**Kick-off: small air gripper for pick-and-place arms**

Our dealers sell to builders of small assembly machines, who ask for a pneumatic parallel gripper with two fingers that stay centred. We expect 3,000 a year. Works cost should stay below €60, air fittings included, to leave room for the dealers' margin.

**Work**
- Payload 0.3 kg. Each finger travels 3 mm.
- At 0.5 MPa, 20 mm beyond the face that the fingers stand out of, each finger gives 34 N closing and 45 N opening. Some users grip from inside.
- 150 cycles a minute, with speed set separately each way.
- Repeatability 0.02 mm, with no play to feel at the fingertips.

**Supply and surroundings**
- Dry air, 0.15 to 0.7 MPa; proof pressure 1.05 MPa.
- Dry factory halls, -10 to 60 °C.

**Room**
- Grippers stand in rows, so thickness is 27 mm at most, fittings included.
- At most 45 mm along the finger travel; fittings may stand out further at one end.
- At most 76 mm from rear mounting face to fingertips.
- At most 180 g with fittings.

**What it must fit**
- Arm brackets in the field use M4 screws: two 24 mm apart on either broad face, two 16 mm apart on one narrow side, or two at the rear on the diagonal of a 22 x 15 mm rectangle. The rear bracket has a central 17 h9 spigot, 2 mm long, and a 3 mm dowel 11 and 6.5 mm off centre.
- Customers' jaws fit finger blades of 5 x 8 mm with two M3 cross threads 7 mm apart, the outer one 3.5 mm from the tip. The blades' inner faces are 13.5 mm apart when open.
- Air comes through 4 mm tube; ports are M5.
- Users add their own 4 mm round magnetic switches to sense the end positions.

Machine builders fit and adjust the gripper themselves, and dealers must be able to replace seals with ordinary tools.

## Design

**What the load asks for**

A 0.3 kg part weighs 2.9 N, so 34 N is 11.6 times its weight. With friction of 0.2 at both jaws the grip holds 2 x 34 x 0.2 = 13.6 N, which leaves a margin for acceleration.

The hard case is opening at 0.7 MPa: 45 x 0.7/0.5 = 63 N, acting 20 mm beyond the guide face. The finger is driven 4 mm behind that face, so the guide takes a couple of 63 x 24 = 1,510 N mm. This moment, rather than the payload, sizes the guide.

**One cylinder, two bell cranks**

Force is needed both ways, so the cylinder is double acting. One piston must drive both fingers, or they won't stay centred. A 16 mm bore with an 8 mm rod gives 0.5 x 201 = 100 N pushing and 0.5 x 151 = 75 N pulling. A 12 mm bore, even with a 6 mm rod, pulls only 42 N, or 24 N a finger before friction. A 20 mm bore in a body of the full 27 mm thickness, with the same switch grooves, would leave 0.7 mm of wall beside them.

A wedge on the rod is the simplest way to turn the motion. With 3.3 mm of piston stroke its slope is 42 degrees, and at a friction of 0.15 it turns 37.7 N a side into 31 N, before any seal loss. That is too little, and a gentler slope needs a longer stroke.

Two bell cranks lose less, because they turn on 3 mm shafts. Their arms are 10 mm to the rod pin and 9 mm to the finger pin. Each finger gets 37.7 x 10/9 = 42 N closing and 56 N opening, so 19 % is left for friction in both directions. The forks are straight slots and the pins move in straight lines, so this ratio holds over the whole travel. The piston moves 3.33 mm for 3 mm at the finger, and each lever swings 9.5 degrees either side of square.

The levers are identical. Their inner arms are halved to 1.75 mm and lap on one 2.5 mm rod pin, inside a 4 mm slot in the rod.

**Fingers without play**

A plain T-slot is cheap. But 34 N at 24 mm, spread over a 15.2 mm slide, presses 54 N at each end, and at a friction of 0.15 that costs 16 N of the 42. It also needs running clearance, which the user would feel.

Balls solve both. Recirculating balls need a return path that an 8 mm finger has no room for. With only 3 mm of travel none is needed: six 2 mm balls on each side of a finger leave 3.2 mm free and roll about 1.6 mm.

With the balls crowded together, the end ball carries 1,510 x 5/140 = 54 N square to the guide face, or 76 N along its 45 degree contact, before preload. On flat flanks that gives about 5,800 MPa (Hertz, 1 mm ball radius), above the 4,200 MPa allowed. So the races are Gothic arches of 1.04 mm radius, where I estimate 2,500 MPa, still to be tested.

Play is removed by choosing balls, not by finer grinding. They are stocked in 0.001 mm steps, and each finger gets the gauge that is 0.002 mm too large. Thin plates on the finger's ends keep the balls in.

**Steel for the races**

Races need about 60 HRC. Stainless 440C would reach it and need no plating. In a dry hall, bearing steel 100Cr6 with nickel plating does the same work for less, so the cost aim decides for it. The plating isn't in the model yet; its thickness on the races has to be settled. Guide and fingers are milled soft, hardened, then ground on the races. The grinding wheel must be dressed to the arch radius.

**A body that is cylinder, bracket and switch rail**

The body is 31 x 24 x 45 mm, of 6063-T6. Switches need grooves 4.2 mm round behind a 3.6 mm neck, two on each broad face. Milling four undercut grooves is slow; an extrusion brings them free, and 3,000 bodies use about 135 m.

The cylinder is bored straight into the body, honed and hard anodised, which saves a liner. Bores are cut 0.03 mm over size for the coat. The thinnest cylinder wall, beside a groove, is 1.4 mm: 1.05 x 8/1.4 = 6 MPa at proof pressure.

Both M5 ports are on one narrow side, so the fittings stay within the 24 mm thickness. A 1.2 mm drilling leads from each to its chamber.

**Closing and sealing the cylinder**

The rear cap seats on the bore's lead-in cone, and a 17 x 1 mm retaining ring holds it. At proof pressure it carries 1.05 x 201 = 211 N, about 10 MPa on the ring's groove. The ring lies 2.5 mm deep, because at 2 mm the bracket's 2 mm spigot would just reach it, with no clearance.

Nitrile seals suit -10 to 60 °C. The rod seal sits behind a low lip, so it can be pushed in from the rear. The rod's front end is necked to 7 mm and its pin is 6.8 mm long, so both pass the seal without cutting it.

The rod is turned from 303 stainless and ground where it seals. It screws into an aluminium piston and clamps a brass cap over the ring magnet for the switches. A polyurethane washer cushions the opening stroke. It lands 0.2 mm after the nominal end, so that play in the pins can't rob the fingers of travel.

**Bought parts, tubes and leads**

Bought are the balls, needle-roller pins, dowels, screws, seals, magnet, cushion washer, retaining ring and two elbow throttles with a check valve for 4 mm tube, one for each port. Nothing in the gripper is electric. Switches slide in from the rear, so on a rear bracket they go in before the gripper is bolted up.

**Assembly and seal changes**

1. Push the rod seal into the body on a stepped mandrel, then the finished piston group, both from the rear.
2. Slide the levers in from the sides, add their shafts and lock each with a set screw from the front.
3. Build fingers, balls and stopper plates into the guide on the bench.
4. Lower the guide over the lever forks, onto two dowels, and fit four M2.5 screws.
5. Fit cap, retaining ring and throttles.

To reach the cap's O-ring, shut off the supply, let out any air still held in the cylinder, take out the retaining ring with circlip pliers and draw the cap out with an M3 screw in its blind thread. Air must not push it out: even 0.15 MPa drives the loose cap with 0.15 x 201 = 30 N, so it can hit someone. For the piston and rod seals the guide and levers must also come off.

**Check against the brief**

- Travel: met, 3 mm each.
- Grip 34 N and spread 45 N: to be tested; 42 and 56 N before friction.
- Payload 0.3 kg: to be tested with the grip; the sum above assumes a jaw friction of 0.2.
- 150 cycles a minute: to be tested. At 50 mm/s both strokes take 0.13 s of the 0.4 s available.
- Speed set separately each way: met. The check valves let air in freely and only the air that leaves is throttled, so the rear throttle sets the closing speed and the front one the opening speed. Plain throttles cost a little less, but each would slow both strokes.
- Repeatability 0.02 mm: to be tested.
- No play to feel: missed along the travel, where forks and lever bores leave about 0.16 mm until the fingers grip: 0.08 at the finger pin, 0.04 from the rod pin and 0.04 from the shaft. The guide itself is preloaded. Forks and lever bores must fit their pins and shafts more closely; how closely, and at what cost, has to be worked out.
- Starting at 0.15 MPa: to be tested; the piston pulls 23 N there, less seal friction.
- Working at 0.7 MPa and proof at 1.05 MPa: low stress in the cylinder wall; stress in the thin metal beside the retaining ring's groove to be worked out; race load and leakage to be tested.
- -10 to 60 °C: to be tested.
- Thickness: met, 24 mm of 27 with fittings. The ports lie 13 mm apart across it, so throttles with a check valve may be up to 13 mm wide: 13 + 13 = 26 mm.
- Along the travel: met, 40 mm of 45, or 40.4 mm with the bumper fully home.
- Length: met, 53 + 15.7 = 68.7 mm of 76.
- Mass: estimated at 150 to 160 g against 180 g; to be weighed.
- Bracket, jaw, port and switch sizes: met, with M4 at 24, 16 and 22 x 15 mm, 5 x 8 mm blades 13.5 mm apart, M3 at 7 mm, M5 ports and 4.2 mm grooves. A 2 mm rear spigot stays 2.5 - 2 = 0.5 mm clear of the retaining ring. Whether any spigot in the field is longer than this allows is to be tested on brackets from there.
- Sensing the end positions: to be tested with users' switches; the magnet moves only 3.33 mm between them.
- Fitting and adjusting by machine builders: met, with M4 screws and throttles turned by hand.
- Replacing seals with ordinary tools: met for cap and piston; missed for the rod seal, which needs its mandrel. One comes with the spare seals; the buyer must say if that will do, or the seal's groove must change.
- Cost: not costed; it must be worked out against €60 before release. The extruded body without a liner, plated bearing steel, graded balls, identical levers and stamped stoppers serve it.

The grip fades if pressure is lost, and the part can fall on someone. Some users grip from inside, so the manual warns of this and has machine builders put a pilot-operated check valve with manual release in whichever air line grips; how long the grip then holds has to be tested.

Some weak spots stay open. The ball races have no wiper and the lever slot is open at the sides, so dirty halls are out; we must ask the buyer whether users have any. Off the body, only the preload keeps the fingers in the guide; seal changes need a clip to hold them. Closing on nothing, the inner stopper plates meet metal to metal, and need a cushion if they wear in tests. The finger pins rely on retaining compound, to be tested at 60 °C. Beside the switch grooves, the retaining ring's groove leaves only 0.5 mm of metal, whose stress under the cap's 211 N has to be worked out.

The model that follows doesn't have the plating or the closer forks and lever bores yet, and they hold up its release.

design.py (build123d, millimetres) builds the pieces and their assembly, and ends with product, the parts list, where each made piece names the folder of its shop programs. Its other words: bodies: what moves as one, the first standing still; joins: how the copies of a body hold; joints: a tree, each at 0 in the pose drawn; flexible: thin and springy; stops: copies that meet at the end of a range; loops: pins that close a linkage; cables: drawn only; order: each copy with the way it comes from, and how far; show: about six seconds of the product at work; stands: false if it is held, hung or bolted down; mounted: what a wall, door or bench holds; along: threaded on before the wire is fixed; part_of: the larger machine; yearly: how many are made in a year; spec: the ratings, loads, sizes and flows of such a product; drives: what moves each axis; tools: tool points with their payload; tolerances: datums, sizes and fits that matter, by piece. Part 1 of 2:

FILE: design.py
"""Two-finger pneumatic parallel gripper: 16 mm bore, double acting, fingers on a preloaded ball guide.

Pieces are drawn with X along the guide, Y across the thickness and Z along the bore, toward the fingertips.
"""

from math import asin, atan, cos, degrees, pi, radians, sin, tan

from build123d import *


# ---------------------------------------------------------------- main sizes
LENGTH = 53  # rear face to guide face
THICKNESS = 24
GUIDE_L = 40
GUIDE_T = 8
BODY_W = 31
BODY_L = LENGTH - GUIDE_T
OPEN_GAP = 6  # between the finger bases, which meet when shut
FINGER_STROKE = OPEN_GAP / 2

# Metric coarse threads: pitch and tap drill
THREADS = {1.6: (0.35, 1.25), 2.5: (0.45, 2.05), 3: (0.5, 2.5), 4: (0.7, 3.3), 5: (0.8, 4.2)}
DRILL_POINT = 118
MOUTH = 0.2  # chamfer at tapped holes
EDGE = 0.3  # lead-in at seats, pockets and shaft ends

# ---------------------------------------------------------------- body
PROFILE_R = 0.4
SWITCH_X = 6  # grooves for 4 mm round magnetic switches
SWITCH_D = 4.2
SWITCH_SUNK = 2.2
SWITCH_NECK = 3.6
RIM_CHAMFER = 0.2  # round the front face
ANODISE = 0.03  # the hard coat's thickness: it closes a bore by as much, so the bores below are cut that much over their finished sizes
BORE_D = 16  # H8, honed
BORE_L = 27
RECESS_D = 17  # H9, a centring recess for a 17 h9 spigot, 2 long
RECESS_L = 4
BORE_LEAD = 1.4  # a 20 degree cone from recess to bore leads both seals in (ISO 3601-2), and seats the rear cap
CLIP_Z = 2.5  # leaves the spigot 0.5 clear of the ring
CLIP_GROOVE_D, CLIP_GROOVE_W = 17.8, 1.1  # for a DIN 472 17 x 1 ring
ROD_BORE_D = 8  # H7
ROD_SEAL_Z, ROD_SEAL_D = 28, 11
ROD_LIP_D, ROD_LIP_MOUTH_D, ROD_LIP_ANGLE = 10.2, 11.1, 30  # the rod seal is pushed straight in, and springs out behind this low lip
SEAL_GROOVE_W = 2  # all three seals
SLOT_W = 8.6  # lever slot, open to both narrow sides
SLOT_DEPTH = 12
SHAFT_X = 10
SHAFT_Z = 40
SHAFT_HOLE_D = 3
SHAFT_D, SHAFT_L = SHAFT_HOLE_D - 0.03, 22.6
SET_SCREW_M, SET_SCREW_L, SET_SCREW_Y = 2.5, 3, 6.8  # one locks each shaft, set with thread locker
SET_SCREW_TAP, SET_SCREW_DRILL = 5, 6
MOUNT_M = 4  # the machine's M4 bolts, on four faces
BROAD_X, BROAD_Z, BROAD_TAP = 12, 24.5, 8
SIDE_Y, SIDE_Z, SIDE_TAP, SIDE_DRILL = 8, 31, 4.5, 5.7
REAR_HOLES = [(11, 7.5), (-11, -7.5)]
REAR_TAP, REAR_DRILL = 8, 10
REAR_PIN, REAR_PIN_D, REAR_PIN_L, REAR_PIN_DRILL = (11, -6.5), 3, 3, 3.5  # for a 3 mm dowel
PORT_M = 5  # M5 x 0.8 air ports
PORTS = {"close": (6.5, 19), "open": (-6.5, 8)}  # y, z
PORT_TAP, PORT_DRILL = 5, 6.3
PASSAGE_D, PASSAGE_SHIFT, PASSAGE_L = 1.2, 0.9, 11  # off the port's axis, to clear seals and grooves
PASSAGES = [(y - PASSAGE_SHIFT * y / abs(y), z + PASSAGE_SHIFT) for y, z in PORTS.values()]

# ---------------------------------------------------------------- guide
GUIDE_CHAMFER = 0.5
CHANNEL_W, CHANNEL_DEPTH, CHANNEL_CHAMFER, CHANNEL_R = 8.4, 6, 0.3, 0.76
WINDOW_L, WINDOW_W, WINDOW_R = 10.4, 4.4, 1.7  # one for each lever
SCREW_M, SCREW_L = 2.5, 10  # set with thread locker
SCREW_X, SCREW_Y = 13.5, 8.8
SCREW_HOLE_D, COUNTERBORE_D, COUNTERBORE_DEPTH, COUNTERBORE_CHAMFER = 2.9, 5, 3.2, 0.15
SCREW_TAP, SCREW_DRILL = 6.5, 7.5
SCREW_PLACES = [(sx * SCREW_X, sy * SCREW_Y) for sx, sy in ((-1, 1), (1, 1), (1, -1), (-1, -1))]
DOWEL_D, DOWEL_L, DOWEL_PROUD = 2.5, 6, 2.4
DOWEL_PLACES = [(0, 8), (0, -8)]
DOWEL_REAM, DOWEL_DRILL = 4, 4.6
DOWEL_PRESS_D, DOWEL_SLIP_D = DOWEL_D - 0.02, DOWEL_D + 0.02
DOWEL_SLOT_L, DOWEL_SLOT_DEPTH = 3.3, 3  # the second dowel only clocks the guide

# ---------------------------------------------------------------- fingers, balls and stoppers
FINGER_W = 8
FINGER_CHAMFER = 0.3
STOPPER_T = 0.91  # a plate on each end of a finger
STOPPER_R, EAR_D = 0.5, 1.2
CARRIAGE_L = (GUIDE_L - OPEN_GAP) / 2  # base and both stoppers
BASE_L = CARRIAGE_L - 2 * STOPPER_T
BASE_PROUD = 0.7  # beyond the guide face
BASE_SUNK = CHANNEL_DEPTH - 0.2
FINGER_X = (OPEN_GAP + CARRIAGE_L) / 2  # middle of the base, open
BLADE_T, BLADE_L, BLADE_ROOT_R = 5, 15, 0.4
BLADE_GAP = 13.5  # between the blades, open
BLADE_X = BLADE_GAP / 2 + BLADE_T / 2 - FINGER_X
FINGER_TIP = BASE_PROUD + BLADE_L
JAW_M, JAW_PITCH, JAW_FROM_TIP = 3, 7, 3.5  # the user's M3 jaw screws
JAW_HOLES = [FINGER_TIP - JAW_FROM_TIP - k * JAW_PITCH for k in range(2)]
POCKET_L, POCKET_W, POCKET_R, POCKET_DEPTH = 7.4, 4, 1.3, 4.2
PIN_D, PIN_L = 2, 6.8  # a DIN 5402 needle roller
PIN_HOLE_D, PIN_HOLE_DEPTH = PIN_D + 0.05, 7.2  # blind; too small to grind for a press, so the pin is set with retaining compound
PIN_SUNK = 4  # behind the guide face
# Each finger runs on two rows of balls in Gothic arches, each ball on four points. At 0.7 MPa and 20 from the guide face
# the end balls bear 76 N and 2,500 MPa, of the 4,200 that ISO 14728-2 allows.
BALL_D, BALLS = 2, 6  # in each row, which leaves 3.2 free and needs 1.6 to roll
BALL_PITCH = BALL_D + 0.2
BALL_SHIFT = FINGER_STROKE / 4  # open, a row lies so far inward of the base's middle; shut, so far outward
BALL_GAUGES = 0.009  # the balls are stocked so far over and under their size, in steps of 0.001
PRELOAD = 0.002  # each finger's races are gauged in its guide, and filled with the gauge of ball that is this much too large
ARCH_R, CONTACT_ANGLE = 0.52 * BALL_D, 45
ARCH_SHIFT = ARCH_R - (BALL_D - PRELOAD) / 2  # of each flank's centre from the ball's
RACE_RELIEF_W, RACE_RELIEF = 0.5, 1.15  # a grease slit at each arch's root, its floor this far from the row's middle
RACE_SUNK = 1.6  # behind the guide face
RACE_Y = (FINGER_W + CHANNEL_W) / 4
STOPPER_M, STOPPER_SCREW_L = 1.6, 3
STOPPER_HEAD_D, STOPPER_HEAD_H = 3, 0.96  # ISO 7046
STOPPER_SCREW_Y, STOPPER_SCREW_SUNK = 1.9, 2.6
STOPPER_HOLE_D, STOPPER_SINK_D = 2.3, 3.6
STOPPER_TAP, STOPPER_DRILL = 2.8, 3.35
STOPPER_MOUTH = 0.35  # room in the finger for the foot of the screw's cone

# ---------------------------------------------------------------- levers
ARM_IN = SHAFT_X
ARM_OUT = LENGTH - PIN_SUNK - SHAFT_Z
SWING = degrees(atan(FINGER_STROKE / 2 / ARM_OUT))  # each way from square
PISTON_STROKE = FINGER_STROKE * ARM_IN / ARM_OUT
OVERTRAVEL = 0.2  # of the piston, before its bumper lands: it takes up the pins' play, so that the fingers open fully
LEVER_T = 3.6
LEVER_R = 3.2  # round the shaft
HUB_D, HUB_L = 5.4, SLOT_W - 0.2
HUB_HOLE_D = SHAFT_HOLE_D
ROD_PIN_D, ROD_PIN_END_R = 2.5, 2.5  # a DIN 5402 needle roller; its round end leads it into the far prong
FORK_PRONG = 1.3
FORK_PLAY_IN, FORK_PLAY_OUT = 0.04, 0.08  # the inner fork is ground, the outer stays as hardened
FORK_BACK = 0.3  # the gap's round end lies this far behind the pin
FORK_STRAIGHT, FORK_TIP, FORK_FLARE, FORK_CHAMFER = 0.35, 1.5, 0.35, 0.4
FORKS = [(ARM_IN, ROD_PIN_D + FORK_PLAY_IN, 180), (ARM_OUT, PIN_D + FORK_PLAY_OUT, 90)]  # length, gap, direction
LEVER_FILLET = 2
LAP_L, LAP_GAP = 3.2, 0.1  # the inner arms are halved, and lap on the rod pin

# ---------------------------------------------------------------- piston, rod and cap
BUMPER_D, BUMPER_BORE, BUMPER_T = 14, 7.7, 1
MAGNET_D, MAGNET_BORE, MAGNET_L = 15, 9, 4
KEEPER_T, KEEPER_SEAT, KEEPER_HOLE_D = 1.5, 0.5, 5.2  # the magnet cap
PISTON_D = BORE_D - 0.1
PISTON_L = 11
PISTON_BOSS_D, PISTON_BOSS_L = 13, 0.5
PISTON_LAND_L = 5.2
PISTON_GROOVE_Z, PISTON_GROOVE_D = 2.1, 12
PISTON_HUB_D = MAGNET_BORE - 0.1
PISTON_TAP, PISTON_DRILL = 8.3, 9.5
PISTON_Z = BORE_L - OVERTRAVEL - BUMPER_T - KEEPER_T - PISTON_L  # its rear face, open
ROD_D = ROD_BORE_D - 0.05
ROD_M, ROD_THREAD_L, ROD_RELIEF_D, ROD_RELIEF_W = 5, 8, 3.8, 1.5  # screwed into the piston with thread locker
ROD_Z = PISTON_Z + PISTON_L + KEEPER_T - KEEPER_SEAT  # its shoulder, open
ROD_PIN_Z = SHAFT_Z + PISTON_STROKE / 2 - ROD_Z
ROD_PIN_HOLE_D = ROD_PIN_D - 0.02
ROD_NOSE = 2.6  # beyond the pin
ROD_L = ROD_PIN_Z + ROD_NOSE
ROD_SLOT_W, ROD_SLOT_DEPTH = 4, 6.5
ROD_NECK_D, ROD_NECK_L = 7, 6.8  # slot and pin lie in this neck, which passes 0.3 clear of the rod seal's lip
ROD_LEAD = 1.3  # a 20 degree cone from the neck opens the lip
CAP_FLANGE_D = RECESS_D - 0.1
CAP_D, CAP_LAND_L = BORE_D - 0.06, 0.7
CAP_GROOVE_D, CAP_GROOVE_Z = 13.6, 2.1  # the groove stays beyond the bore's lead-in when the air pushes the cap back
CAP_NOSE_D, CAP_L = 14.4, 5.7
CAP_M, CAP_TAP, CAP_DRILL = 3, 3, 4  # a blind thread: a screw in it draws the cap out
CAP_Z = CLIP_Z + CLIP_GROOVE_W + 0.1  # room for the retaining ring to go in
CAP_SEAT = [(d, RECESS_L - CAP_Z + BORE_LEAD * (RECESS_D + ANODISE - d) / (RECESS_D - BORE_D)) for d in (CAP_FLANGE_D, CAP_D)]  # its cone: diameter, z
ORING_BORE, ORING_CORD = 13.2, 1.5
CLIP_T = 1

# ---------------------------------------------------------------- elbow throttle, M5 to 4 mm tube
STUD_L, FLANGE_D = 3.5, 7.6
GASKET_T, GASKET_SQUEEZED = 0.7, 0.6
STEM_D, AIRWAY_D = 6, 2
BARREL_D, BARREL_Z, BARREL_L = 10, 2, 10
HEX_AF, HEX_L = 8, 3.5
GLAND_D, GLAND_L = 5, 1.5
LOCK_NUT_D, LOCK_NUT_L = 7, 2
NEEDLE_D, NEEDLE_FREE = 3, 2.5
KNOB_D, KNOB_L = 7, 4
KNURLS = 24
SOCKET_Z = 8
NECK_D, NECK_BLEND, SOCKET_D = 7, 0.8, 10.4
SOCKET_FROM, SOCKET_TO = 8, 19
COLLAR_D, COLLAR_L = 10, 1.2
RELEASE_D, RELEASE_NECK_D, RELEASE_GAP, RELEASE_T = 10, 7.4, 1.4, 1.9
TUBE_D = 4
SWIVEL = {"close": 1, "open": 0}  # of each socket, from straight ahead

UP = (Align.CENTER, Align.CENTER, Align.MIN)
DOWN = (Align.CENTER, Align.CENTER, Align.MAX)


def drilled(d, depth, seat_d=0, seat_depth=0, point=True, mouth=MOUTH):
    """The room of a hole from z = 0 downward: drilled d, opened to seat_d by tap or reamer, its mouth chamfered."""
    r, seat = d / 2, max(seat_d, d) / 2
    tip = r / tan(radians(DRILL_POINT / 2)) if point else 0
    step = [(seat, -seat_depth), (r, -seat_depth)] if seat > r else []
    rim = [(seat + mouth, 0), (seat, -mouth)] if mouth else [(seat, 0)]
    with BuildPart(mode=Mode.PRIVATE) as room:
        with BuildSketch(Plane.XZ):
            Polygon((0, 0), *rim, *step, (r, -depth), (0, -depth - tip), align=None)
        revolve(axis=Axis.Z)
    return room.part


def tapped(m, tap_depth, drill_depth, **how):
    """The room of a blind metric thread."""
    return drilled(THREADS[m][1], drill_depth, m, tap_depth, **how)


def entering(point, normal):
    """The place of a hole at a point on a face."""
    return Plane(origin=point, z_dir=normal).location


def pilot(d):
    """The drill that goes before a reamer."""
    return round(d - 0.2, 1)


def bored(d):
    """The size to which a bore of the body is cut, so that it is d once anodised."""
    return round(d + ANODISE, 3)


def body_profile():
    """The extruded section, with two switch grooves in each broad face."""
    with BuildSketch(mode=Mode.PRIVATE) as profile:
        Rectangle(BODY_W, THICKNESS)
        with GridLocations(2 * SWITCH_X, THICKNESS - 2 * SWITCH_SUNK, 2, 2):
            Circle(SWITCH_D / 2, mode=Mode.SUBTRACT)
        with GridLocations(2 * SWITCH_X, THICKNESS - SWITCH_SUNK, 2, 2):
            Rectangle(SWITCH_NECK, SWITCH_SUNK, mode=Mode.SUBTRACT)
        fillet([v for v in profile.vertices() if abs(v.Y) > THICKNESS / 2 - PROFILE_R], PROFILE_R)
    return profile.sketch


def make_body():
    broad = tapped(MOUNT_M, BROAD_TAP, THICKNESS / 2, point=False)
    side = tapped(MOUNT_M, SIDE_TAP, SIDE_DRILL)
    rear = tapped(MOUNT_M, REAR_TAP, REAR_DRILL)
    rear_pin = drilled(pilot(REAR_PIN_D), REAR_PIN_DRILL, REAR_PIN_D, REAR_PIN_L, point=False, mouth=EDGE)
    port = tapped(PORT_M, PORT_TAP, PORT_DRILL, point=False)
    passage = drilled(PASSAGE_D, PASSAGE_L, mouth=0)
    shaft = drilled(SHAFT_HOLE_D, THICKNESS / 2, point=False, mouth=EDGE)
    screw = tapped(SCREW_M, SCREW_TAP, SCREW_DRILL)
    set_screw = tapped(SET_SCREW_M, SET_SCREW_TAP, SET_SCREW_DRILL)
    dowel = drilled(pilot(DOWEL_D), DOWEL_DRILL, DOWEL_PRESS_D, DOWEL_REAM, mouth=EDGE)
    with BuildPart() as body:
        with BuildSketch():
            RectangleRounded(BODY_W, THICKNESS, PROFILE_R)
        extrude(amount=BODY_L)
        chamfer(body.edges().group_by(Axis.Z)[-1], RIM_CHAMFER)
        extrude(body_profile(), BODY_L, mode=Mode.INTERSECT)
        # cylinder, bored from the rear
        with BuildSketch(Plane.XZ):
            recess, bore, guide = (bored(d) / 2 for d in (RECESS_D, BORE_D, ROD_BORE_D))
            lip, ramp = ROD_LIP_D / 2, (ROD_LIP_MOUTH_D - ROD_LIP_D) / 2
            Polygon(
                (0, 0), (recess + EDGE, 0), (recess, EDGE), (recess, RECESS_L), (bore, RECESS_L + BORE_LEAD), (bore, BORE_L),
                (lip + ramp, BORE_L), (lip, BORE_L + ramp / tan(radians(ROD_LIP_ANGLE))), (lip, ROD_SEAL_Z),
                (guide, ROD_SEAL_Z), (guide, BODY_L - SLOT_DEPTH), (0, BODY_L - SLOT_DEPTH), align=None)
        revolve(axis=Axis.Z, mode=Mode.SUBTRACT)
        with Locations((0, 0, CLIP_Z)):
            Cylinder(bored(CLIP_GROOVE_D) / 2, CLIP_GROOVE_W, align=UP, mode=Mode.SUBTRACT)
        with Locations((0, 0, ROD_SEAL_Z)):
            Cylinder(bored(ROD_SEAL_D) / 2, SEAL_GROOVE_W, align=UP, mode=Mode.SUBTRACT)
        # lever slot, with a lead-in along both flanks
        with Locations((0, 0, BODY_L)):
            Box(BODY_W, SLOT_W, SLOT_DEPTH, align=DOWN, mode=Mode.SUBTRACT)
        with BuildSketch(Plane.YZ.offset(-BODY_W / 2)):
            with Locations((0, BODY_L)):
                Trapezoid(SLOT_W + 2 * EDGE, EDGE, 45, rotation=180, align=(Align.CENTER, Align.MIN))
        extrude(amount=BODY_W, mode=Mode.SUBTRACT)
        # broad faces: mounting threads and lever shafts
        for sy in (1, -1):
            with Locations(*[entering((sx * BROAD_X, sy * THICKNESS / 2, BROAD_Z), (0, sy, 0)) for sx in (1, -1)]):
                add(broad, mode=Mode.SUBTRACT)
            with Locations(*[entering((sx * SHAFT_X, sy * THICKNESS / 2, SHAFT_Z), (0, sy, 0)) for sx in (1, -1)]):
                add(shaft, mode=Mode.SUBTRACT)
        # left side: mounting threads
        with Locations(*[entering((-BODY_W / 2, sy * SIDE_Y, SIDE_Z), (-1, 0, 0)) for sy in (1, -1)]):
            add(side, mode=Mode.SUBTRACT)
        # right side: ports, and their drillings into the cylinder
        with Locations(*[entering((BODY_W / 2, y, z), (1, 0, 0)) for y, z in PORTS.values()]):
            add(port, mode=Mode.SUBTRACT)
        with Locations(*[entering((BODY_W / 2, y, z), (1, 0, 0)) for y, z in PASSAGES]):
            add(passage, mode=Mode.SUBTRACT)
        # rear face: mounting threads and dowel hole
        with Locations(*[entering((x, y, 0), (0, 0, -1)) for x, y in REAR_HOLES]):
            add(rear, mode=Mode.SUBTRACT)
        with Locations(entering((*REAR_PIN, 0), (0, 0, -1))):
            add(rear_pin, mode=Mode.SUBTRACT)
        # front face: guide screws, set screws and dowels
        with Locations(*[(x, y, BODY_L) for x, y in SCREW_PLACES]):
            add(screw, mode=Mode.SUBTRACT)
        with Locations(*[(sx * SHAFT_X, SET_SCREW_Y, BODY_L) for sx in (1, -1)]):
            add(set_screw, mode=Mode.SUBTRACT)
        with Locations(*[(x, y, BODY_L) for x, y in DOWEL_PLACES]):
            add(dowel, mode=Mode.SUBTRACT)
    return body.part


def race_section():
    """The room of both ball rows, seen along the guide: each row runs on two arcs in the guide and two in the finger."""
    with BuildSketch(mode=Mode.PRIVATE) as arches:
        Circle(BALL_D)
        for centre in PolarLocations(ARCH_SHIFT, 4, CONTACT_ANGLE).locations:
            with Locations(centre):
                Circle(ARCH_R, mode=Mode.INTERSECT)
        Rectangle(2 * RACE_RELIEF, RACE_RELIEF_W)
    with BuildSketch(mode=Mode.PRIVATE) as races:
        with Locations((RACE_Y, -RACE_SUNK), (-RACE_Y, -RACE_SUNK)):
            add(arches.sketch)
    return races.sketch


def race_mouths(length):
    """The room of the lead-ins at both ends of both races."""
    r = BALL_D / 2 + EDGE
    with BuildPart(mode=Mode.PRIVATE) as mouths:
        with Locations(*[entering((sx * length / 2, sy * RACE_Y, -RACE_SUNK), (-sx, 0, 0)) for sx in (1, -1) for sy in (1, -1)]):
            Cone(r, 0, r, align=UP)
    return mouths.part


def make_guide():
    """Origin in the middle of the guide face."""
    dowel = drilled(pilot(DOWEL_D), DOWEL_DRILL, DOWEL_SLIP_D, DOWEL_REAM, mouth=EDGE)
    counterbore = drilled(COUNTERBORE_D, COUNTERBORE_DEPTH, point=False, mouth=COUNTERBORE_CHAMFER)
    with BuildPart() as guide:
        with BuildSketch() as outline:
            Rectangle(GUIDE_L, THICKNESS)
            chamfer(outline.vertices(), GUIDE_CHAMFER)
        extrude(amount=-GUIDE_T)
        chamfer(guide.edges().group_by(Axis.Z)[-1], GUIDE_CHAMFER)
        # channel, with a race in each flank
        with BuildSketch(Plane.YZ) as channel:
            half = CHANNEL_W / 2
            Polygon((-half - CHANNEL_CHAMFER, 0), (-half, -CHANNEL_CHAMFER), (-half, -CHANNEL_DEPTH),
                    (half, -CHANNEL_DEPTH), (half, -CHANNEL_CHAMFER), (half + CHANNEL_CHAMFER, 0), align=None)
            fillet(channel.vertices().group_by(Axis.Y)[0], CHANNEL_R)
            add(race_section())
        extrude(amount=GUIDE_L / 2, both=True, mode=Mode.SUBTRACT)
        add(race_mouths(GUIDE_L), mode=Mode.SUBTRACT)
        # lever windows
        with BuildSketch():
            with GridLocations(2 * SHAFT_X, 0, 2, 1):
                RectangleRounded(WINDOW_L, WINDOW_W, WINDOW_R)
        extrude(amount=-GUIDE_T, mode=Mode.SUBTRACT)
        # a slot and a hole for the dowels
        with BuildSketch(Plane.XY.offset(-GUIDE_T)):
            with Locations(DOWEL_PLACES[1]):
                SlotOverall(DOWEL_SLOT_L, DOWEL_SLIP_D, rotation=90)
        extrude(amount=DOWEL_SLOT_DEPTH, mode=Mode.SUBTRACT)
        chamfer(guide.faces().sort_by(Axis.Z)[0].inner_wires().edges(), EDGE)
        with Locations(entering((*DOWEL_PLACES[0], -GUIDE_T), (0, 0, -1))):
            add(dowel, mode=Mode.SUBTRACT)
        with Locations(*SCREW_PLACES):
            Hole(SCREW_HOLE_D / 2)
            add(counterbore, mode=Mode.SUBTRACT)
    return guide.part


def finger_outline(root_r=BLADE_ROOT_R):
    """Base and blade, seen across the thickness."""
    with BuildSketch(mode=Mode.PRIVATE) as outline:
        with Locations((0, -BASE_SUNK)):
            Rectangle(BASE_L, BASE_SUNK + BASE_PROUD, align=(Align.CENTER, Align.MIN))
        with Locations((BLADE_X, 0)):
            Rectangle(BLADE_T, FINGER_TIP, align=(Align.CENTER, Align.MIN))
        chamfer(outline.vertices().group_by(Axis.Y)[-1], FINGER_CHAMFER)
        fillet(outline.vertices().group_by(Axis.Y)[1].sort_by(Axis.X)[1:3], root_r)
    return outline.sketch


def make_finger():
    """Origin in the guide face, over the middle of the base; the gripping face looks along -X."""
    jaw = drilled(JAW_M, BLADE_T / 2, point=False)
    screw = tapped(STOPPER_M, STOPPER_TAP, STOPPER_DRILL, mouth=STOPPER_MOUTH)
    pin = drilled(PIN_HOLE_D, PIN_HOLE_DEPTH, point=False)
    with BuildPart() as finger:
        with BuildSketch(Plane.XZ):
            add(finger_outline())
        extrude(amount=FINGER_W / 2, both=True)
        chamfer(finger.edges().group_by(Axis.Y)[0] + finger.edges().group_by(Axis.Y)[-1], FINGER_CHAMFER)
        # races
        with BuildSketch(Plane.YZ):
            add(race_section())
        extrude(amount=BASE_L / 2, both=True, mode=Mode.SUBTRACT)
        add(race_mouths(BASE_L), mode=Mode.SUBTRACT)
        # pocket for the lever's fork, and the pin across it
        with BuildSketch(Plane.XY.offset(-BASE_SUNK)):
            RectangleRounded(POCKET_L, POCKET_W, POCKET_R)
        extrude(amount=POCKET_DEPTH, mode=Mode.SUBTRACT)
        chamfer(finger.faces().sort_by(Axis.Z)[0].inner_wires().edges(), EDGE)
        with Locations(entering((0, FINGER_W / 2, -PIN_SUNK), (0, 1, 0))):
            add(pin, mode=Mode.SUBTRACT)
        for sx in (1, -1):
            with Locations(*[entering((BLADE_X + sx * BLADE_T / 2, 0, z), (sx, 0, 0)) for z in JAW_HOLES]):
                add(jaw, mode=Mode.SUBTRACT)
            with Locations(*[entering((sx * BASE_L / 2, sy * STOPPER_SCREW_Y, -STOPPER_SCREW_SUNK), (sx, 0, 0)) for sy in (1, -1)]):
                add(screw, mode=Mode.SUBTRACT)
    return finger.part


def stopper_outline():
    """The end of the finger's base, with an ear that reaches into each race of the guide."""
    with BuildSketch(mode=Mode.PRIVATE) as outline:
        with Locations((0, (BASE_PROUD - BASE_SUNK) / 2)):
            RectangleRounded(FINGER_W, BASE_PROUD + BASE_SUNK, STOPPER_R)
        with Locations((0, -RACE_SUNK)):
            SlotCenterToCenter(2 * RACE_Y, EAR_D)
    return outline.sketch


def make_stopper():
    with BuildPart() as stopper:
        extrude(stopper_outline(), STOPPER_T)
        with Locations(*[(sx * STOPPER_SCREW_Y, -STOPPER_SCREW_SUNK, STOPPER_T) for sx in (1, -1)]):
            CounterSinkHole(STOPPER_HOLE_D / 2, STOPPER_SINK_D / 2, counter_sink_angle=90)
    return stopper.part


def lever_outline():
    """The bell crank, its shaft at the origin: the inner arm along -X, the outer along +Y."""
    with BuildSketch(mode=Mode.PRIVATE) as outline:
        Circle(LEVER_R)
        for arm, gap, angle in FORKS:
            half = gap / 2 + FORK_PRONG
            taper = asin((LEVER_R - half) / arm)
            flank = [(LEVER_R * sin(taper), LEVER_R * cos(taper)), (arm + FORK_STRAIGHT, half), (arm + FORK_TIP, half - FORK_CHAMFER)]
            with Locations(Rot(0, 0, angle)):
                Polygon(*[(x, -y) for x, y in flank], *flank[::-1], align=None)
        fillet(outline.vertices().sort_by_distance((-LEVER_R, LEVER_R, 0))[0], LEVER_FILLET)
    return outline.sketch


def fork_flank(arm, gap):
    """One side of a fork's gap, along the arm: straight past the pin, then flared to find it."""
    return [(arm - FORK_BACK, gap / 2), (arm + FORK_STRAIGHT, gap / 2), (arm + FORK_TIP, gap / 2 + FORK_FLARE)]


def make_lever():
    with BuildPart() as lever:
        extrude(lever_outline(), LEVER_T / 2, both=True)
        Cylinder(HUB_D / 2, HUB_L)
        with BuildSketch():
            for arm, gap, angle in FORKS:
                flank = fork_flank(arm, gap)
                with Locations(Rot(0, 0, angle)):
                    Polygon(*[(x, -y) for x, y in flank], *flank[::-1], align=None)
                    with Locations((arm - FORK_BACK, 0)):
                        Circle(gap / 2)
        extrude(amount=LEVER_T, both=True, mode=Mode.SUBTRACT)
        # the lap of the inner arm
        with Locations((LAP_L - ARM_IN, 0, -LAP_GAP / 2)):
            Box(ARM_IN, 2 * LEVER_R, LEVER_T, align=(Align.MAX, Align.CENTER, Align.MIN), mode=Mode.SUBTRACT)
        with Locations(*[entering((0, 0, sz * HUB_L / 2), (0, 0, sz)) for sz in (1, -1)]):
            CounterSinkHole(HUB_HOLE_D / 2, HUB_HOLE_D / 2 + EDGE, HUB_L, counter_sink_angle=90)
    return lever.part


def make_rod():
    """Origin at the shoulder."""
    with BuildPart() as rod:
        with BuildSketch(Plane.XZ):
            r, t, relief, neck = ROD_D / 2, ROD_M / 2, ROD_RELIEF_D / 2, ROD_NECK_D / 2
            Polygon((0, -ROD_THREAD_L), (relief, -ROD_THREAD_L), (t, -ROD_THREAD_L + t - relief), (t, -ROD_RELIEF_W), (relief, -ROD_RELIEF_W),
                    (relief, 0), (r - MOUTH, 0), (r, MOUTH), (r, ROD_L - ROD_NECK_L - ROD_LEAD), (neck, ROD_L - ROD_NECK_L),
                    (neck, ROD_L - EDGE), (neck - EDGE, ROD_L), (0, ROD_L), align=None)
        revolve(axis=Axis.Z)
        with Locations((0, 0, ROD_L)):
            Box(ROD_D, ROD_SLOT_W, ROD_SLOT_DEPTH, align=DOWN, mode=Mode.SUBTRACT)
        with Locations(entering((0, ROD_NECK_D / 2, ROD_PIN_Z), (0, 1, 0))):
            CounterSinkHole(ROD_PIN_HOLE_D / 2, ROD_PIN_HOLE_D / 2 + EDGE, counter_sink_angle=90)
    return rod.part


def make_piston():
    """Origin in the rear face."""
    thread = tapped(ROD_M, PISTON_TAP, PISTON_DRILL, point=False)
    with BuildPart() as piston:
        with BuildSketch(Plane.XZ):
            r, land, seat = PISTON_D / 2, PISTON_BOSS_L + PISTON_LAND_L, PISTON_L - MAGNET_L
            Polygon((0, 0), (PISTON_BOSS_D / 2, 0), (PISTON_BOSS_D / 2, PISTON_BOSS_L), (r - EDGE, PISTON_BOSS_L), (r, PISTON_BOSS_L + EDGE),
                    (r, land - r + MAGNET_D / 2), (MAGNET_D / 2, land), (MAGNET_D / 2, seat), (PISTON_HUB_D / 2, seat),
                    (PISTON_HUB_D / 2, PISTON_L - EDGE), (PISTON_HUB_D / 2 - EDGE, PISTON_L), (0, PISTON_L), align=None)
            with Locations((PISTON_GROOVE_D / 2, PISTON_GROOVE_Z)):
                Rectangle(r, SEAL_GROOVE_W, align=Align.MIN, mode=Mode.SUBTRACT)
        revolve(axis=Axis.Z)
        with Locations((0, 0, PISTON_L)):
            add(thread, mode=Mode.SUBTRACT)
    return piston.part


def make_magnet_cap():
    with BuildPart() as cap:
        Cylinder(MAGNET_D / 2, KEEPER_T, align=UP)
        chamfer(cap.edges().sort_by(Axis.Z)[-1], EDGE)
        with Locations((0, 0, KEEPER_T)):
            CounterBoreHole(KEEPER_HOLE_D / 2, ROD_BORE_D / 2, KEEPER_SEAT)
    return cap.part


def make_rear_cap():
    """Origin in the rear face."""
    thread = tapped(CAP_M, CAP_TAP, CAP_DRILL)
    with BuildPart() as cap:
        with BuildSketch(Plane.XZ):
            f, r, land = CAP_FLANGE_D / 2, CAP_D / 2, CAP_GROOVE_Z + SEAL_GROOVE_W + CAP_LAND_L
            Polygon((0, 0), (f - EDGE, 0), (f, EDGE), *[(d / 2, z) for d, z in CAP_SEAT], (r, land - EDGE), (r - EDGE, land),
                    (CAP_NOSE_D / 2, land), (CAP_NOSE_D / 2, CAP_L - EDGE), (CAP_NOSE_D / 2 - EDGE, CAP_L), (0, CAP_L), align=None)
            with Locations((CAP_GROOVE_D / 2, CAP_GROOVE_Z)):
                Rectangle(r, SEAL_GROOVE_W, align=Align.MIN, mode=Mode.SUBTRACT)
        revolve(axis=Axis.Z)
        with Locations(entering((0, 0, 0), (0, 0, -1))):
            add(thread, mode=Mode.SUBTRACT)
    return cap.part


def make_lever_shaft():
    with BuildPart() as shaft:
        Cylinder(SHAFT_D / 2, SHAFT_L, align=UP)
        chamfer(shaft.edges().filter_by(GeomType.CIRCLE), EDGE)
    return shaft.part


def make_bumper():
    with BuildPart() as bumper:
        Cylinder(BUMPER_D / 2, BUMPER_T, align=UP)
        Hole(BUMPER_BORE / 2)
    return bumper.part


# ---------------------------------------------------------------- bought parts
def make_magnet():
    with BuildPart() as magnet:
        Cylinder(MAGNET_D / 2, MAGNET_L, align=UP)
        Hole(MAGNET_BORE / 2)
    return magnet.part


def make_piston_seal():
    """Double-acting packing, as it is before fitting."""
    inner, outer, width = PISTON_GROOVE_D / 2 - 0.1, BORE_D / 2 + 0.2, 1.5
    with BuildPart() as seal:
        with BuildSketch(Plane.XZ):
            with Locations(((inner + outer) / 2, 0)):
                SlotOverall(outer - inner, width)
        revolve(axis=Axis.Z)
    return seal.part


def make_rod_seal():
    """U-cup, its lips toward the pressure, as it is before fitting."""
    inner, outer, height, spread, lip = ROD_BORE_D / 2, ROD_SEAL_D / 2, 1.8, 0.2, 0.5
    with BuildPart() as seal:
        with BuildSketch(Plane.XZ):
            Polygon((inner - spread, 0), (inner - spread + lip, 0), ((inner + outer) / 2, height / 2), (outer + spread - lip, 0),
                    (outer + spread, 0), (outer, height), (inner, height), align=None)
        revolve(axis=Axis.Z)
    return seal.part


def make_cap_seal():
    with BuildPart() as seal:
        Torus((ORING_BORE + ORING_CORD) / 2, ORING_CORD / 2)
    return seal.part


def make_retaining_ring():
    """DIN 472 17 x 1, as it sits in its groove."""
    r, widest, narrowest, lug, eye, gap = CLIP_GROOVE_D / 2, 2.1, 1.1, 3.9, 1.7, 2.4
    with BuildPart() as ring:
        with BuildSketch():
            Circle(r)
            with Locations((0, (widest - narrowest) / 2)):
                Circle(r - (widest + narrowest) / 2, mode=Mode.SUBTRACT)
            eyes = PolarLocations(r - lug / 2 - 0.3, 2, start_angle=65, angular_range=50, endpoint=True).locations
            with Locations(*eyes):
                Circle(lug / 2 - 0.3)
                Circle(eye / 2, mode=Mode.SUBTRACT)
            with Locations((0, r)):
                Rectangle(gap, r, mode=Mode.SUBTRACT)
        extrude(amount=CLIP_T)
    return ring.part


def make_pin(d, length, lead=0.2):
    with BuildPart() as pin:
        Cylinder(d / 2, length, align=UP)
        chamfer(pin.edges().filter_by(GeomType.CIRCLE), lead)
    return pin.part


def make_rod_pin():
    with BuildPart() as pin:
        with BuildSketch(Plane.XZ):
            with Locations((0, PIN_L / 2)):
                SlotOverall(PIN_L, 2 * ROD_PIN_END_R, rotation=90)
            Rectangle(ROD_PIN_D / 2, PIN_L, align=Align.MIN, mode=Mode.INTERSECT)
        revolve(axis=Axis.Z)
    return pin.part


def make_ball():
    with BuildPart() as ball:
        Sphere(BALL_D / 2)
    return ball.part


def make_guide_screw():
    head_d, head_h, key = 4.5, 2.5, 2
    with BuildPart() as screw:
        Cylinder(head_d / 2, head_h, align=UP)
        Cylinder(SCREW_M / 2, SCREW_L, align=DOWN)
        chamfer(screw.edges().sort_by(Axis.Z)[-1], 0.2)
        chamfer(screw.edges().sort_by(Axis.Z)[0], 0.3)
        with BuildSketch(Plane.XY.offset(head_h)):
            RegularPolygon(key / 2, 6, major_radius=False)
        extrude(amount=-0.55 * head_h, mode=Mode.SUBTRACT)
    return screw.part


def make_set_screw():
    key, socket = 1.3, 1
    with BuildPart() as screw:
        Cylinder(SET_SCREW_M / 2, SET_SCREW_L, align=DOWN)
        chamfer(screw.edges().sort_by(Axis.Z)[0], 0.3)
        with BuildSketch():
            RegularPolygon(key / 2, 6, major_radius=False)
        extrude(amount=-socket, mode=Mode.SUBTRACT)
    return screw.part


def make_stopper_screw():
    """ISO 7046, origin in the top of the head."""
    r, head, cross, arm = STOPPER_M / 2, STOPPER_HEAD_D / 2, 1.6, 0.4
    with BuildPart() as screw:
        with BuildSketch(Plane.XZ):
            Polygon((0, 0), (0, -STOPPER_SCREW_L), (r - 0.15, -STOPPER_SCREW_L), (r, 0.15 - STOPPER_SCREW_L), (r, -STOPPER_HEAD_H),
                    (head, head - r - STOPPER_HEAD_H), (head, 0), align=None)
        revolve(axis=Axis.Z)
        for plane in (Plane.XZ, Plane.YZ):
            with BuildSketch(plane):
                Polygon((-cross / 2, 0), (-arm / 2, -cross / 2), (arm / 2, -cross / 2), (cross / 2, 0), align=None)
            extrude(amount=arm / 2, both=True, mode=Mode.SUBTRACT)
    return screw.part


# The throttle stands on the port face, its stud along -Z and its socket along +X.
HEX_Z = BARREL_Z + BARREL_L
LOCK_NUT_Z = HEX_Z + HEX_L + GLAND_L
KNOB_Z = LOCK_NUT_Z + LOCK_NUT_L + NEEDLE_FREE
SOCKET = Plane(origin=(0, 0, SOCKET_Z), z_dir=(1, 0, 0))


def knurled(d):
    """The section of a straight knurl."""
    with BuildSketch(mode=Mode.PRIVATE) as knurl:
        Circle(d / 2)
        with PolarLocations(d / 2, KNURLS):
            Rectangle(0.35, 0.35, rotation=45, mode=Mode.SUBTRACT)
    return knurl.sketch


def knurl_blank(d, z, length):
    """What a knurled rim lies within: both its edges are chamfered."""
    with BuildPart(mode=Mode.PRIVATE) as blank:
        with Locations((0, 0, z)):
            Cylinder(d / 2 + 0.1, length, align=UP)
        chamfer(blank.edges().filter_by(GeomType.CIRCLE), 0.5)
    return blank.part


def make_throttle_stem():
    with BuildPart() as stem:
        Cylinder(PORT_M / 2, STUD_L, align=DOWN)
        chamfer(stem.edges().sort_by(Axis.Z)[0], 0.4)
        with Locations((0, 0, GASKET_SQUEEZED)):
            Cylinder(FLANGE_D / 2, BARREL_Z - GASKET_SQUEEZED, align=UP)
            Cylinder(STEM_D / 2, HEX_Z - GASKET_SQUEEZED, align=UP)
        Cylinder(GLAND_D / 2, LOCK_NUT_Z, align=UP)
        with BuildSketch(Plane.XY.offset(HEX_Z)):
            RegularPolygon(HEX_AF / 2, 6, major_radius=False)
        extrude(amount=HEX_L)
        with BuildSketch(Plane.XZ):
            Polygon((HEX_AF / 2, HEX_Z + HEX_L), (HEX_AF / 2 + 1, HEX_Z + HEX_L), (HEX_AF / 2 + 1, HEX_Z + HEX_L - tan(radians(30))), align=None)
        revolve(axis=Axis.Z, mode=Mode.SUBTRACT)
        with Locations((0, 0, LOCK_NUT_Z)):
            CounterBoreHole(AIRWAY_D / 2, NEEDLE_D / 2, LOCK_NUT_Z - SOCKET_Z + AIRWAY_D)
        with BuildSketch(SOCKET):
            Circle(AIRWAY_D / 2)
        extrude(amount=STEM_D, mode=Mode.SUBTRACT)
    return stem.part


def make_throttle_gasket():
    with BuildPart() as gasket:
        Cylinder(FLANGE_D / 2, GASKET_T, align=UP)
        Hole(PORT_M / 2)
    return gasket.part


def make_throttle_elbow():
    with BuildPart() as elbow:
        with Locations((0, 0, BARREL_Z)):
            Cylinder(BARREL_D / 2, BARREL_L, align=UP)
        fillet(elbow.edges().filter_by(GeomType.CIRCLE), 0.6)
        with BuildSketch(Plane.XY.offset(SOCKET_Z)) as half:
            Polygon((0, 0), (SOCKET_TO, 0), (SOCKET_TO, SOCKET_D / 2), (SOCKET_FROM, SOCKET_D / 2), (SOCKET_FROM, NECK_D / 2), (0, NECK_D / 2), align=None)
            fillet(half.vertices().sort_by_distance((SOCKET_FROM, SOCKET_D / 2, 0))[0], 1.2)
            fillet(half.vertices().sort_by_distance((SOCKET_FROM, NECK_D / 2, 0))[0], 0.4)
        revolve(axis=Axis((0, 0, SOCKET_Z), (1, 0, 0)))
        fillet(elbow.edges().filter_by(GeomType.BSPLINE).filter_by_position(Axis.X, 0, BARREL_D / 2), NECK_BLEND)
        Hole(STEM_D / 2)
        with BuildSketch(SOCKET):
            Circle(AIRWAY_D / 2)
        extrude(amount=SOCKET_TO, mode=Mode.SUBTRACT)
        with BuildSketch(SOCKET.offset(SOCKET_TO)):
            Circle(TUBE_D / 2)
        extrude(amount=SOCKET_FROM - SOCKET_TO, mode=Mode.SUBTRACT)
    return elbow.part


def make_throttle_collar():
    with BuildPart() as collar:
        with BuildSketch(SOCKET.offset(SOCKET_TO)):
            Circle(COLLAR_D / 2)
            Circle(RELEASE_NECK_D / 2, mode=Mode.SUBTRACT)
        extrude(amount=COLLAR_L)
        chamfer(collar.edges().group_by(Axis.X)[-1].sort_by(SortBy.RADIUS)[-1], EDGE)
    return collar.part


def make_throttle_release_ring():
    with BuildPart() as ring:
        with BuildSketch(SOCKET.offset(SOCKET_TO + COLLAR_L + RELEASE_GAP)):
            Circle(RELEASE_D / 2)
        extrude(amount=RELEASE_T)
        fillet(ring.edges().sort_by(Axis.X)[-1], 0.5)
        with BuildSketch(SOCKET.offset(SOCKET_TO)):
            Circle(RELEASE_NECK_D / 2)
        extrude(amount=COLLAR_L + RELEASE_GAP)
        with Locations(SOCKET.offset(SOCKET_TO + COLLAR_L + RELEASE_GAP + RELEASE_T)):
            CounterSinkHole(TUBE_D / 2, TUBE_D / 2 + 1, counter_sink_angle=90)
    return ring.part


def make_throttle_lock_nut():
    with BuildPart() as nut:
        with BuildSketch(Plane.XY.offset(LOCK_NUT_Z)):
            add(knurled(LOCK_NUT_D))
            Circle(NEEDLE_D / 2, mode=Mode.SUBTRACT)
        extrude(amount=LOCK_NUT_L)
        add(knurl_blank(LOCK_NUT_D, LOCK_NUT_Z, LOCK_NUT_L), mode=Mode.INTERSECT)
    return nut.part


def make_throttle_needle():
    with BuildPart() as needle:
        with BuildSketch(Plane.XY.offset(KNOB_Z)):
            add(knurled(KNOB_D))
        extrude(amount=KNOB_L)
        add(knurl_blank(KNOB_D, KNOB_Z, KNOB_L), mode=Mode.INTERSECT)
        with BuildSketch(Plane.XZ):
            seat = SOCKET_Z + AIRWAY_D
            Polygon((0, SOCKET_Z), (0.2, SOCKET_Z), (NEEDLE_D / 4, seat), (NEEDLE_D / 2, seat), (NEEDLE_D / 2, KNOB_Z), (0, KNOB_Z), align=None)
        revolve(axis=Axis.Z)
    return needle.part


GRIPPER = Pos(0, LENGTH, THICKNESS / 2) * Rot(90, 0, 0)  # rear face
FACE = GRIPPER * Pos(0, 0, LENGTH)  # guide face
SIDES = {"right": Rot(0, 0, 0), "left": Rot(0, 0, 180)}
ACROSS = Rot(90, 0, 0)  # turns a pin's axis across the thickness
FINGERS = [FACE * side * Pos(FINGER_X, 0, 0) for side in SIDES.values()]
BALL_SEATS = [Pos((k - (BALLS - 1) / 2) * BALL_PITCH - BALL_SHIFT, sy * RACE_Y, -RACE_SUNK) for k in range(BALLS) for sy in (1, -1)]
STOPPERS = [finger * end * Plane.YZ.offset(BASE_L / 2).location for finger in FINGERS for end in SIDES.values()]
THROTTLES = [GRIPPER * Plane((BODY_W / 2, y, z), x_dir=(0, 0, 1), z_dir=(1, 0, 0)).location * Rot(0, 0, SWIVEL[port]) for port, (y, z) in PORTS.items()]


def at(x, y, z):
    return [x, LENGTH - z, y + THICKNESS / 2]

if __name__ == "__main__":
    finger, stopper, lever, ball = make_finger(), make_stopper(), make_lever(), make_ball()
    pin, shaft, dowel = make_pin(PIN_D, PIN_L), make_lever_shaft(), make_pin(DOWEL_D, DOWEL_L)
    guide_screw, set_screw, stopper_screw = make_guide_screw(), make_set_screw(), make_stopper_screw()
    stem, gasket, elbow, collar = make_throttle_stem(), make_throttle_gasket(), make_throttle_elbow(), make_throttle_collar()
    release_ring, lock_nut, needle = make_throttle_release_ring(), make_throttle_lock_nut(), make_throttle_needle()
    head_top = STOPPER_T - (STOPPER_SINK_D - STOPPER_M) / 2 + STOPPER_HEAD_H
    assembly = Compound(children=[
        GRIPPER * make_body(),  # Body-1
        FACE * make_guide(),  # Guide-1
        *[FACE * Pos(x, y, -COUNTERBORE_DEPTH) * guide_screw for x, y in SCREW_PLACES],  # Guide screw
        *[GRIPPER * Pos(x, y, BODY_L + DOWEL_PROUD - DOWEL_L) * dowel for x, y in DOWEL_PLACES],  # Dowel
        *[place * finger for place in FINGERS],  # Finger
        *[place * Pos(0, FINGER_W / 2 - PIN_HOLE_DEPTH + PIN_L, -PIN_SUNK) * ACROSS * pin for place in FINGERS],  # Finger pin
        *[place * seat * ball for place in FINGERS for seat in BALL_SEATS],  # Guide ball
        *[place * stopper for place in STOPPERS],  # Stopper plate
        *[place * Pos(sx * STOPPER_SCREW_Y, -STOPPER_SCREW_SUNK, head_top) * stopper_screw for place in STOPPERS for sx in (1, -1)],  # Stopper screw
        *[GRIPPER * side * Pos(SHAFT_X, 0, SHAFT_Z) * ACROSS * Rot(0, 0, -SWING) * lever for side in SIDES.values()],  # Lever
        *[GRIPPER * Pos(sx * SHAFT_X, SHAFT_L / 2, SHAFT_Z) * ACROSS * shaft for sx in (1, -1)],  # Lever shaft
        *[GRIPPER * Pos(sx * SHAFT_X, SET_SCREW_Y, SHAFT_Z + SHAFT_D / 2 + SET_SCREW_L) * set_screw for sx in (1, -1)],  # Set screw
        GRIPPER * Pos(0, 0, ROD_Z) * make_rod(),  # Rod-1
        GRIPPER * Pos(0, ROD_NECK_D / 2, ROD_Z + ROD_PIN_Z) * ACROSS * make_rod_pin(),  # Rod pin-1
        GRIPPER * Pos(0, 0, PISTON_Z) * make_piston(),  # Piston-1
        GRIPPER * Pos(0, 0, PISTON_Z + PISTON_L - MAGNET_L) * make_magnet(),  # Magnet-1
        GRIPPER * Pos(0, 0, PISTON_Z + PISTON_L) * make_magnet_cap(),  # Magnet cap-1
        GRIPPER * Pos(0, 0, PISTON_Z + PISTON_L + KEEPER_T) * make_bumper(),  # Bumper-1
        GRIPPER * Pos(0, 0, PISTON_Z + PISTON_GROOVE_Z + SEAL_GROOVE_W / 2) * make_piston_seal(),  # Piston seal-1
        GRIPPER * Pos(0, 0, ROD_SEAL_Z + 0.2) * make_rod_seal(),  # Rod seal-1
        GRIPPER * Pos(0, 0, CAP_Z) * make_rear_cap(),  # Rear cap-1
        GRIPPER * Pos(0, 0, CAP_Z + CAP_GROOVE_Z + SEAL_GROOVE_W / 2) * make_cap_seal(),  # Cap O-ring-1
        GRIPPER * Pos(0, 0, CLIP_Z) * make_retaining_ring(),  # Retaining ring-1
        *[place * stem for place in THROTTLES],  # Throttle stem
        *[place * Pos(0, 0, (GASKET_SQUEEZED - GASKET_T) / 2) * gasket for place in THROTTLES],  # Throttle gasket
        *[place * elbow for place in THROTTLES],  # Throttle elbow
        *[place * collar for place in THROTTLES],  # Throttle collar
        *[place * release_ring for place in THROTTLES],  # Throttle release ring
        *[place * lock_nut for place in THROTTLES],  # Throttle lock nut
        *[place * needle for place in THROTTLES],  # Throttle needle
    ])


# ---------------------------------------------------------------- ratings
PRESSURE, TOP_PRESSURE, PROOF_PRESSURE = 0.5, 0.7, 1.05  # MPa
GRIP, SPREAD, GRIP_POINT = 34, 45, 20  # N at each finger, shutting and opening, on jaws that grip so far from the guide face
PUSH_AREA = pi / 4 * BORE_D**2
PULL_AREA = PUSH_AREA - pi / 4 * ROD_BORE_D**2
THROTTLE = "elbow throttle with check valve M5, throttling the exhaust, push-in 4 mm"
FORWARD, UPWARD = [0, -1, 0], [0, 0, 1]
BACKWARD = [0, 1, 0]
LEAN = radians(SWING)
FINGER_RANGE = [-OVERTRAVEL * ARM_OUT / ARM_IN, FINGER_STROKE]
LEVER_RANGE = [SWING - degrees(atan((PISTON_STROKE / 2 + OVERTRAVEL) / ARM_IN)), 2 * SWING]


def copies(name, first, last):
    return [f"{name}-{k}" for k in range(first, last + 1)]


def carriage(n):
    """All that moves with finger n."""
    return [f"Finger-{n}", f"Finger pin-{n}", *copies("Stopper plate", 2 * n - 1, 2 * n), *copies("Stopper screw", 4 * n - 3, 4 * n),
            *copies("Guide ball", 2 * BALLS * (n - 1) + 1, 2 * BALLS * n)]


def finger_steps(n, out):
    """Finger n goes into the guide with its inner stopper; its graded balls are fed in from two tubes, and shut in by the outer one."""
    outward, inward = [out, 0, 0], [-out, 0, 0]
    first = 2 * BALLS * (n - 1) + 1
    return [
        {"group": f"finger {n}", "steps": [
            {"put": [f"Finger-{n}"]},
            {"put": [f"Finger pin-{n}"], "from": [0, 0, out], "travel": 12},
            {"put": [f"Stopper plate-{2 * n}"], "from": inward, "travel": 8},
            {"put": copies("Stopper screw", 4 * n - 1, 4 * n), "from": inward, "travel": 8}]},
        {"put": [f"@finger {n}"], "from": outward, "travel": 22},
        *[{"put": copies("Guide ball", k, k + 1), "from": outward, "travel": 22} for k in range(first, first + 2 * BALLS, 2)],
        {"put": [f"Stopper plate-{2 * n - 1}"], "from": outward, "travel": 8},
        {"put": copies("Stopper screw", 4 * n - 3, 4 * n - 2), "from": outward, "travel": 8}]


def race_point(side, outward):
    """A point on a race's line of contact. outward: 1 in the guide, -1 in a finger."""
    y, z = (f(radians(CONTACT_ANGLE)) * (BALL_D - PRELOAD) / 2 for f in (cos, sin))
    return [BASE_L / 4, side * (RACE_Y + outward * y), z - RACE_SUNK]


def race_bands(outward):
    """Both arches of a piece. The first is a datum, and the second keeps its span to it within what the balls' gauges take up."""
    arch = {"size": [-0.01, 0.01], "ra": 0.2}
    return [{"at": race_point(1, outward), **arch}, {"at": race_point(-1, outward), **arch, "position": 0.008}]


def throttle(n):
    return [f"Throttle {part}-{n}" for part in ("stem", "gasket", "elbow", "collar", "release ring", "lock nut", "needle")]


product = {
    "name": "Pneumatic parallel gripper, 16 mm bore",
    "yearly": 3000,  # of this one size and version
    "pieces": {
        "Body": {"folder": "body", "material": "aluminium 6063-T6", "finish": "anodised aluminium"},
        "Guide": {"folder": "guide", "material": "bearing steel 100Cr6", "finish": "dark grey steel"},
        "Finger": {"folder": "finger", "material": "bearing steel 100Cr6", "finish": "dark grey steel"},
        "Lever": {"folder": "lever", "material": "stainless steel 420", "finish": "stainless steel"},
        "Lever shaft": {"folder": "lever_shaft", "material": "stainless steel 420", "finish": "stainless steel"},
        "Stopper plate": {"folder": "stopper_plate", "material": "stainless steel 304", "finish": "dark grey steel"},
        "Rod": {"folder": "rod", "material": "stainless steel 303", "finish": "stainless steel",
                "threads": [{"male": True, "d": ROD_M, "pitch": THREADS[ROD_M][0], "from": [0, 0, -ROD_RELIEF_W], "to": [0, 0, -ROD_THREAD_L]}]},
        "Piston": {"folder": "piston", "material": "aluminium 6061-T6", "finish": "aluminium",
                   "threads": [{"male": False, "d": ROD_M, "pitch": THREADS[ROD_M][0], "from": [0, 0, PISTON_L], "to": [0, 0, PISTON_L - PISTON_TAP]}]},
        "Magnet cap": {"folder": "magnet_cap", "material": "brass C360", "finish": "brass"},
        "Rear cap": {"folder": "rear_cap", "material": "aluminium 6061-T6", "finish": "anodised aluminium"},
        "Bumper": {"bought": f"polyurethane bumper washer {BUMPER_BORE} x {BUMPER_D} x {BUMPER_T}", "material": "TPU", "finish": "#c8a55a plastic"},
        "Magnet": {"bought": "rubber-bonded ring magnet 15 x 9 x 4", "material": "bonded ferrite", "finish": "black plastic", "grams": 1.6},
        "Piston seal": {"bought": "pneumatic piston seal 16 x 12, NBR", "material": "rubber NBR", "finish": "black rubber"},
        "Rod seal": {"bought": "pneumatic U-cup rod seal 8 x 11, NBR", "material": "rubber NBR", "finish": "black rubber"},
        "Cap O-ring": {"bought": f"ORING {ORING_BORE}x{ORING_CORD}", "material": "rubber NBR", "finish": "black rubber"},
        "Retaining ring": {"bought": "internal circlip DIN 472 17 x 1", "material": "spring steel", "finish": "nickel", "flexible": True},
        "Guide screw": {"bought": f"ISO4762 M{SCREW_M}x{SCREW_L}", "finish": "grey steel"},
        "Set screw": {"bought": f"ISO4026 M{SET_SCREW_M}x{SET_SCREW_L}"},
        "Stopper screw": {"bought": "countersunk cross-recess screw ISO 7046 M1.6 x 3, thread lock", "material": "stainless steel 304", "finish": "dark grey steel",
                          "threads": [{"male": True, "d": STOPPER_M, "pitch": THREADS[STOPPER_M][0], "from": [0, 0, -STOPPER_HEAD_H], "to": [0, 0, -STOPPER_SCREW_L]}]},
        "Dowel": {"bought": f"ISO2338 {DOWEL_D}x{DOWEL_L}"},
        "Finger pin": {"bought": f"hardened needle roller DIN 5402 {PIN_D} x {PIN_L}, flat ends", "material": "bearing steel 100Cr6", "finish": "steel"},
        "Rod pin": {"bought": f"hardened needle roller DIN 5402 {ROD_PIN_D} x {PIN_L}, round ends", "material": "bearing steel 100Cr6", "finish": "steel"},
        "Guide ball": {"bought": f"hardened steel ball ISO 3290 {BALL_D} G10, gauges -{BALL_GAUGES} to +{BALL_GAUGES}, picked for {PRELOAD} preload",
                       "material": "bearing steel 100Cr6", "finish": "steel"},
        "Throttle stem": {"bought": THROTTLE, "material": "brass C360", "finish": "nickel",
                          "threads": [{"male": True, "d": PORT_M, "pitch": THREADS[PORT_M][0], "from": [0, 0, 0], "to": [0, 0, -STUD_L]}]},
        "Throttle gasket": {"bought": THROTTLE, "material": "rubber NBR", "finish": "black rubber"},
        "Throttle elbow": {"bought": THROTTLE, "material": "PBT-GF30", "finish": "white plastic"},
        "Throttle collar": {"bought": THROTTLE, "material": "stainless steel 304", "finish": "stainless steel"},
        "Throttle release ring": {"bought": THROTTLE, "material": "acetal (POM)", "finish": "white plastic"},
        "Throttle lock nut": {"bought": THROTTLE, "material": "brass C360", "finish": "nickel"},
        "Throttle needle": {"bought": THROTTLE, "material": "brass C360", "finish": "nickel"},
    },
    "bodies": {
        "housing": ["Body-1"],
        "piston": ["Piston-1", "Piston seal-1", "Magnet-1", "Magnet cap-1", "Bumper-1", "Rod-1", "Rod pin-1"],
        "right lever": ["Lever-1"],
        "left lever": ["Lever-2"],
        "right finger": carriage(1),
        "left finger": carriage(2),
    },
    "joins": [["Rod pin-1", "Rod-1", "press"], ["Dowel-1", "Body-1", "press"], ["Dowel-2", "Body-1", "press"],
              ["Finger pin-1", "Finger-1", "glue"], ["Finger pin-2", "Finger-2", "glue"]],
    "joints": [
        {"name": "piston", "type": "slide", "on": "housing", "moves": "piston", "at": at(0, 0, PISTON_Z), "axis": BACKWARD, "range": [-OVERTRAVEL, PISTON_STROKE]},
        {"name": "right lever", "type": "hinge", "on": "housing", "moves": "right lever", "at": at(SHAFT_X, 0, SHAFT_Z), "axis": [0, 0, -1], "range": LEVER_RANGE},
        {"name": "left lever", "type": "hinge", "on": "housing", "moves": "left lever", "at": at(-SHAFT_X, 0, SHAFT_Z), "axis": [0, 0, 1], "range": LEVER_RANGE},
        {"name": "right finger", "type": "slide", "on": "housing", "moves": "right finger", "at": at(FINGER_X, 0, LENGTH - RACE_SUNK), "axis": [-1, 0, 0], "range": FINGER_RANGE},
        {"name": "left finger", "type": "slide", "on": "housing", "moves": "left finger", "at": at(-FINGER_X, 0, LENGTH - RACE_SUNK), "axis": [1, 0, 0], "range": FINGER_RANGE},
    ],
    "loops": [
        loop for side, sx in (("right", 1), ("left", -1)) for loop in (
            {"between": [f"{side} lever", "piston"], "type": "slot", "at": at(0, 0, ROD_Z + ROD_PIN_Z), "axis": UPWARD, "along": [sx * cos(LEAN), sin(LEAN), 0]},
            {"between": [f"{side} lever", f"{side} finger"], "type": "slot", "at": at(sx * FINGER_X, 0, LENGTH - PIN_SUNK), "axis": UPWARD, "along": [sx * sin(LEAN), -cos(LEAN), 0]})
    ],
    "stops": [{"joint": "piston", "at": -OVERTRAVEL, "between": ["Bumper-1", "Body-1"]},
              {"joint": "piston", "at": PISTON_STROKE, "between": ["Stopper plate-2", "Stopper plate-4"]}],
    # the forces are those of shutting; it opens with a third more
    "drives": [{"joint": "piston", "by": ["Body-1", "Piston-1"], "rated": round(PRESSURE * PULL_AREA), "peak": round(TOP_PRESSURE * PULL_AREA), "speed": 50, "brake": False}],
    "tools": [{"on": "Finger-1", "at": at(BLADE_GAP / 2, 0, LENGTH + JAW_HOLES[0]), "payload_kg": 0.3}],
    # Supply: compressed air, 0.15 to 0.7 MPa, from the machine's 5/2 valve through two 4 mm tubes, 1.2 cm3 swept a cycle.
    #   upper throttle -> front port -> rod side: shuts the fingers
    #   lower throttle -> rear port -> behind the piston: opens them
    # Each throttles only the air that leaves: the lower one sets the shutting speed, the upper one the opening speed.
    # Nothing in the gripper is electric. The piston's magnet trips the switches that the user slides into the grooves.
    "cables": [],
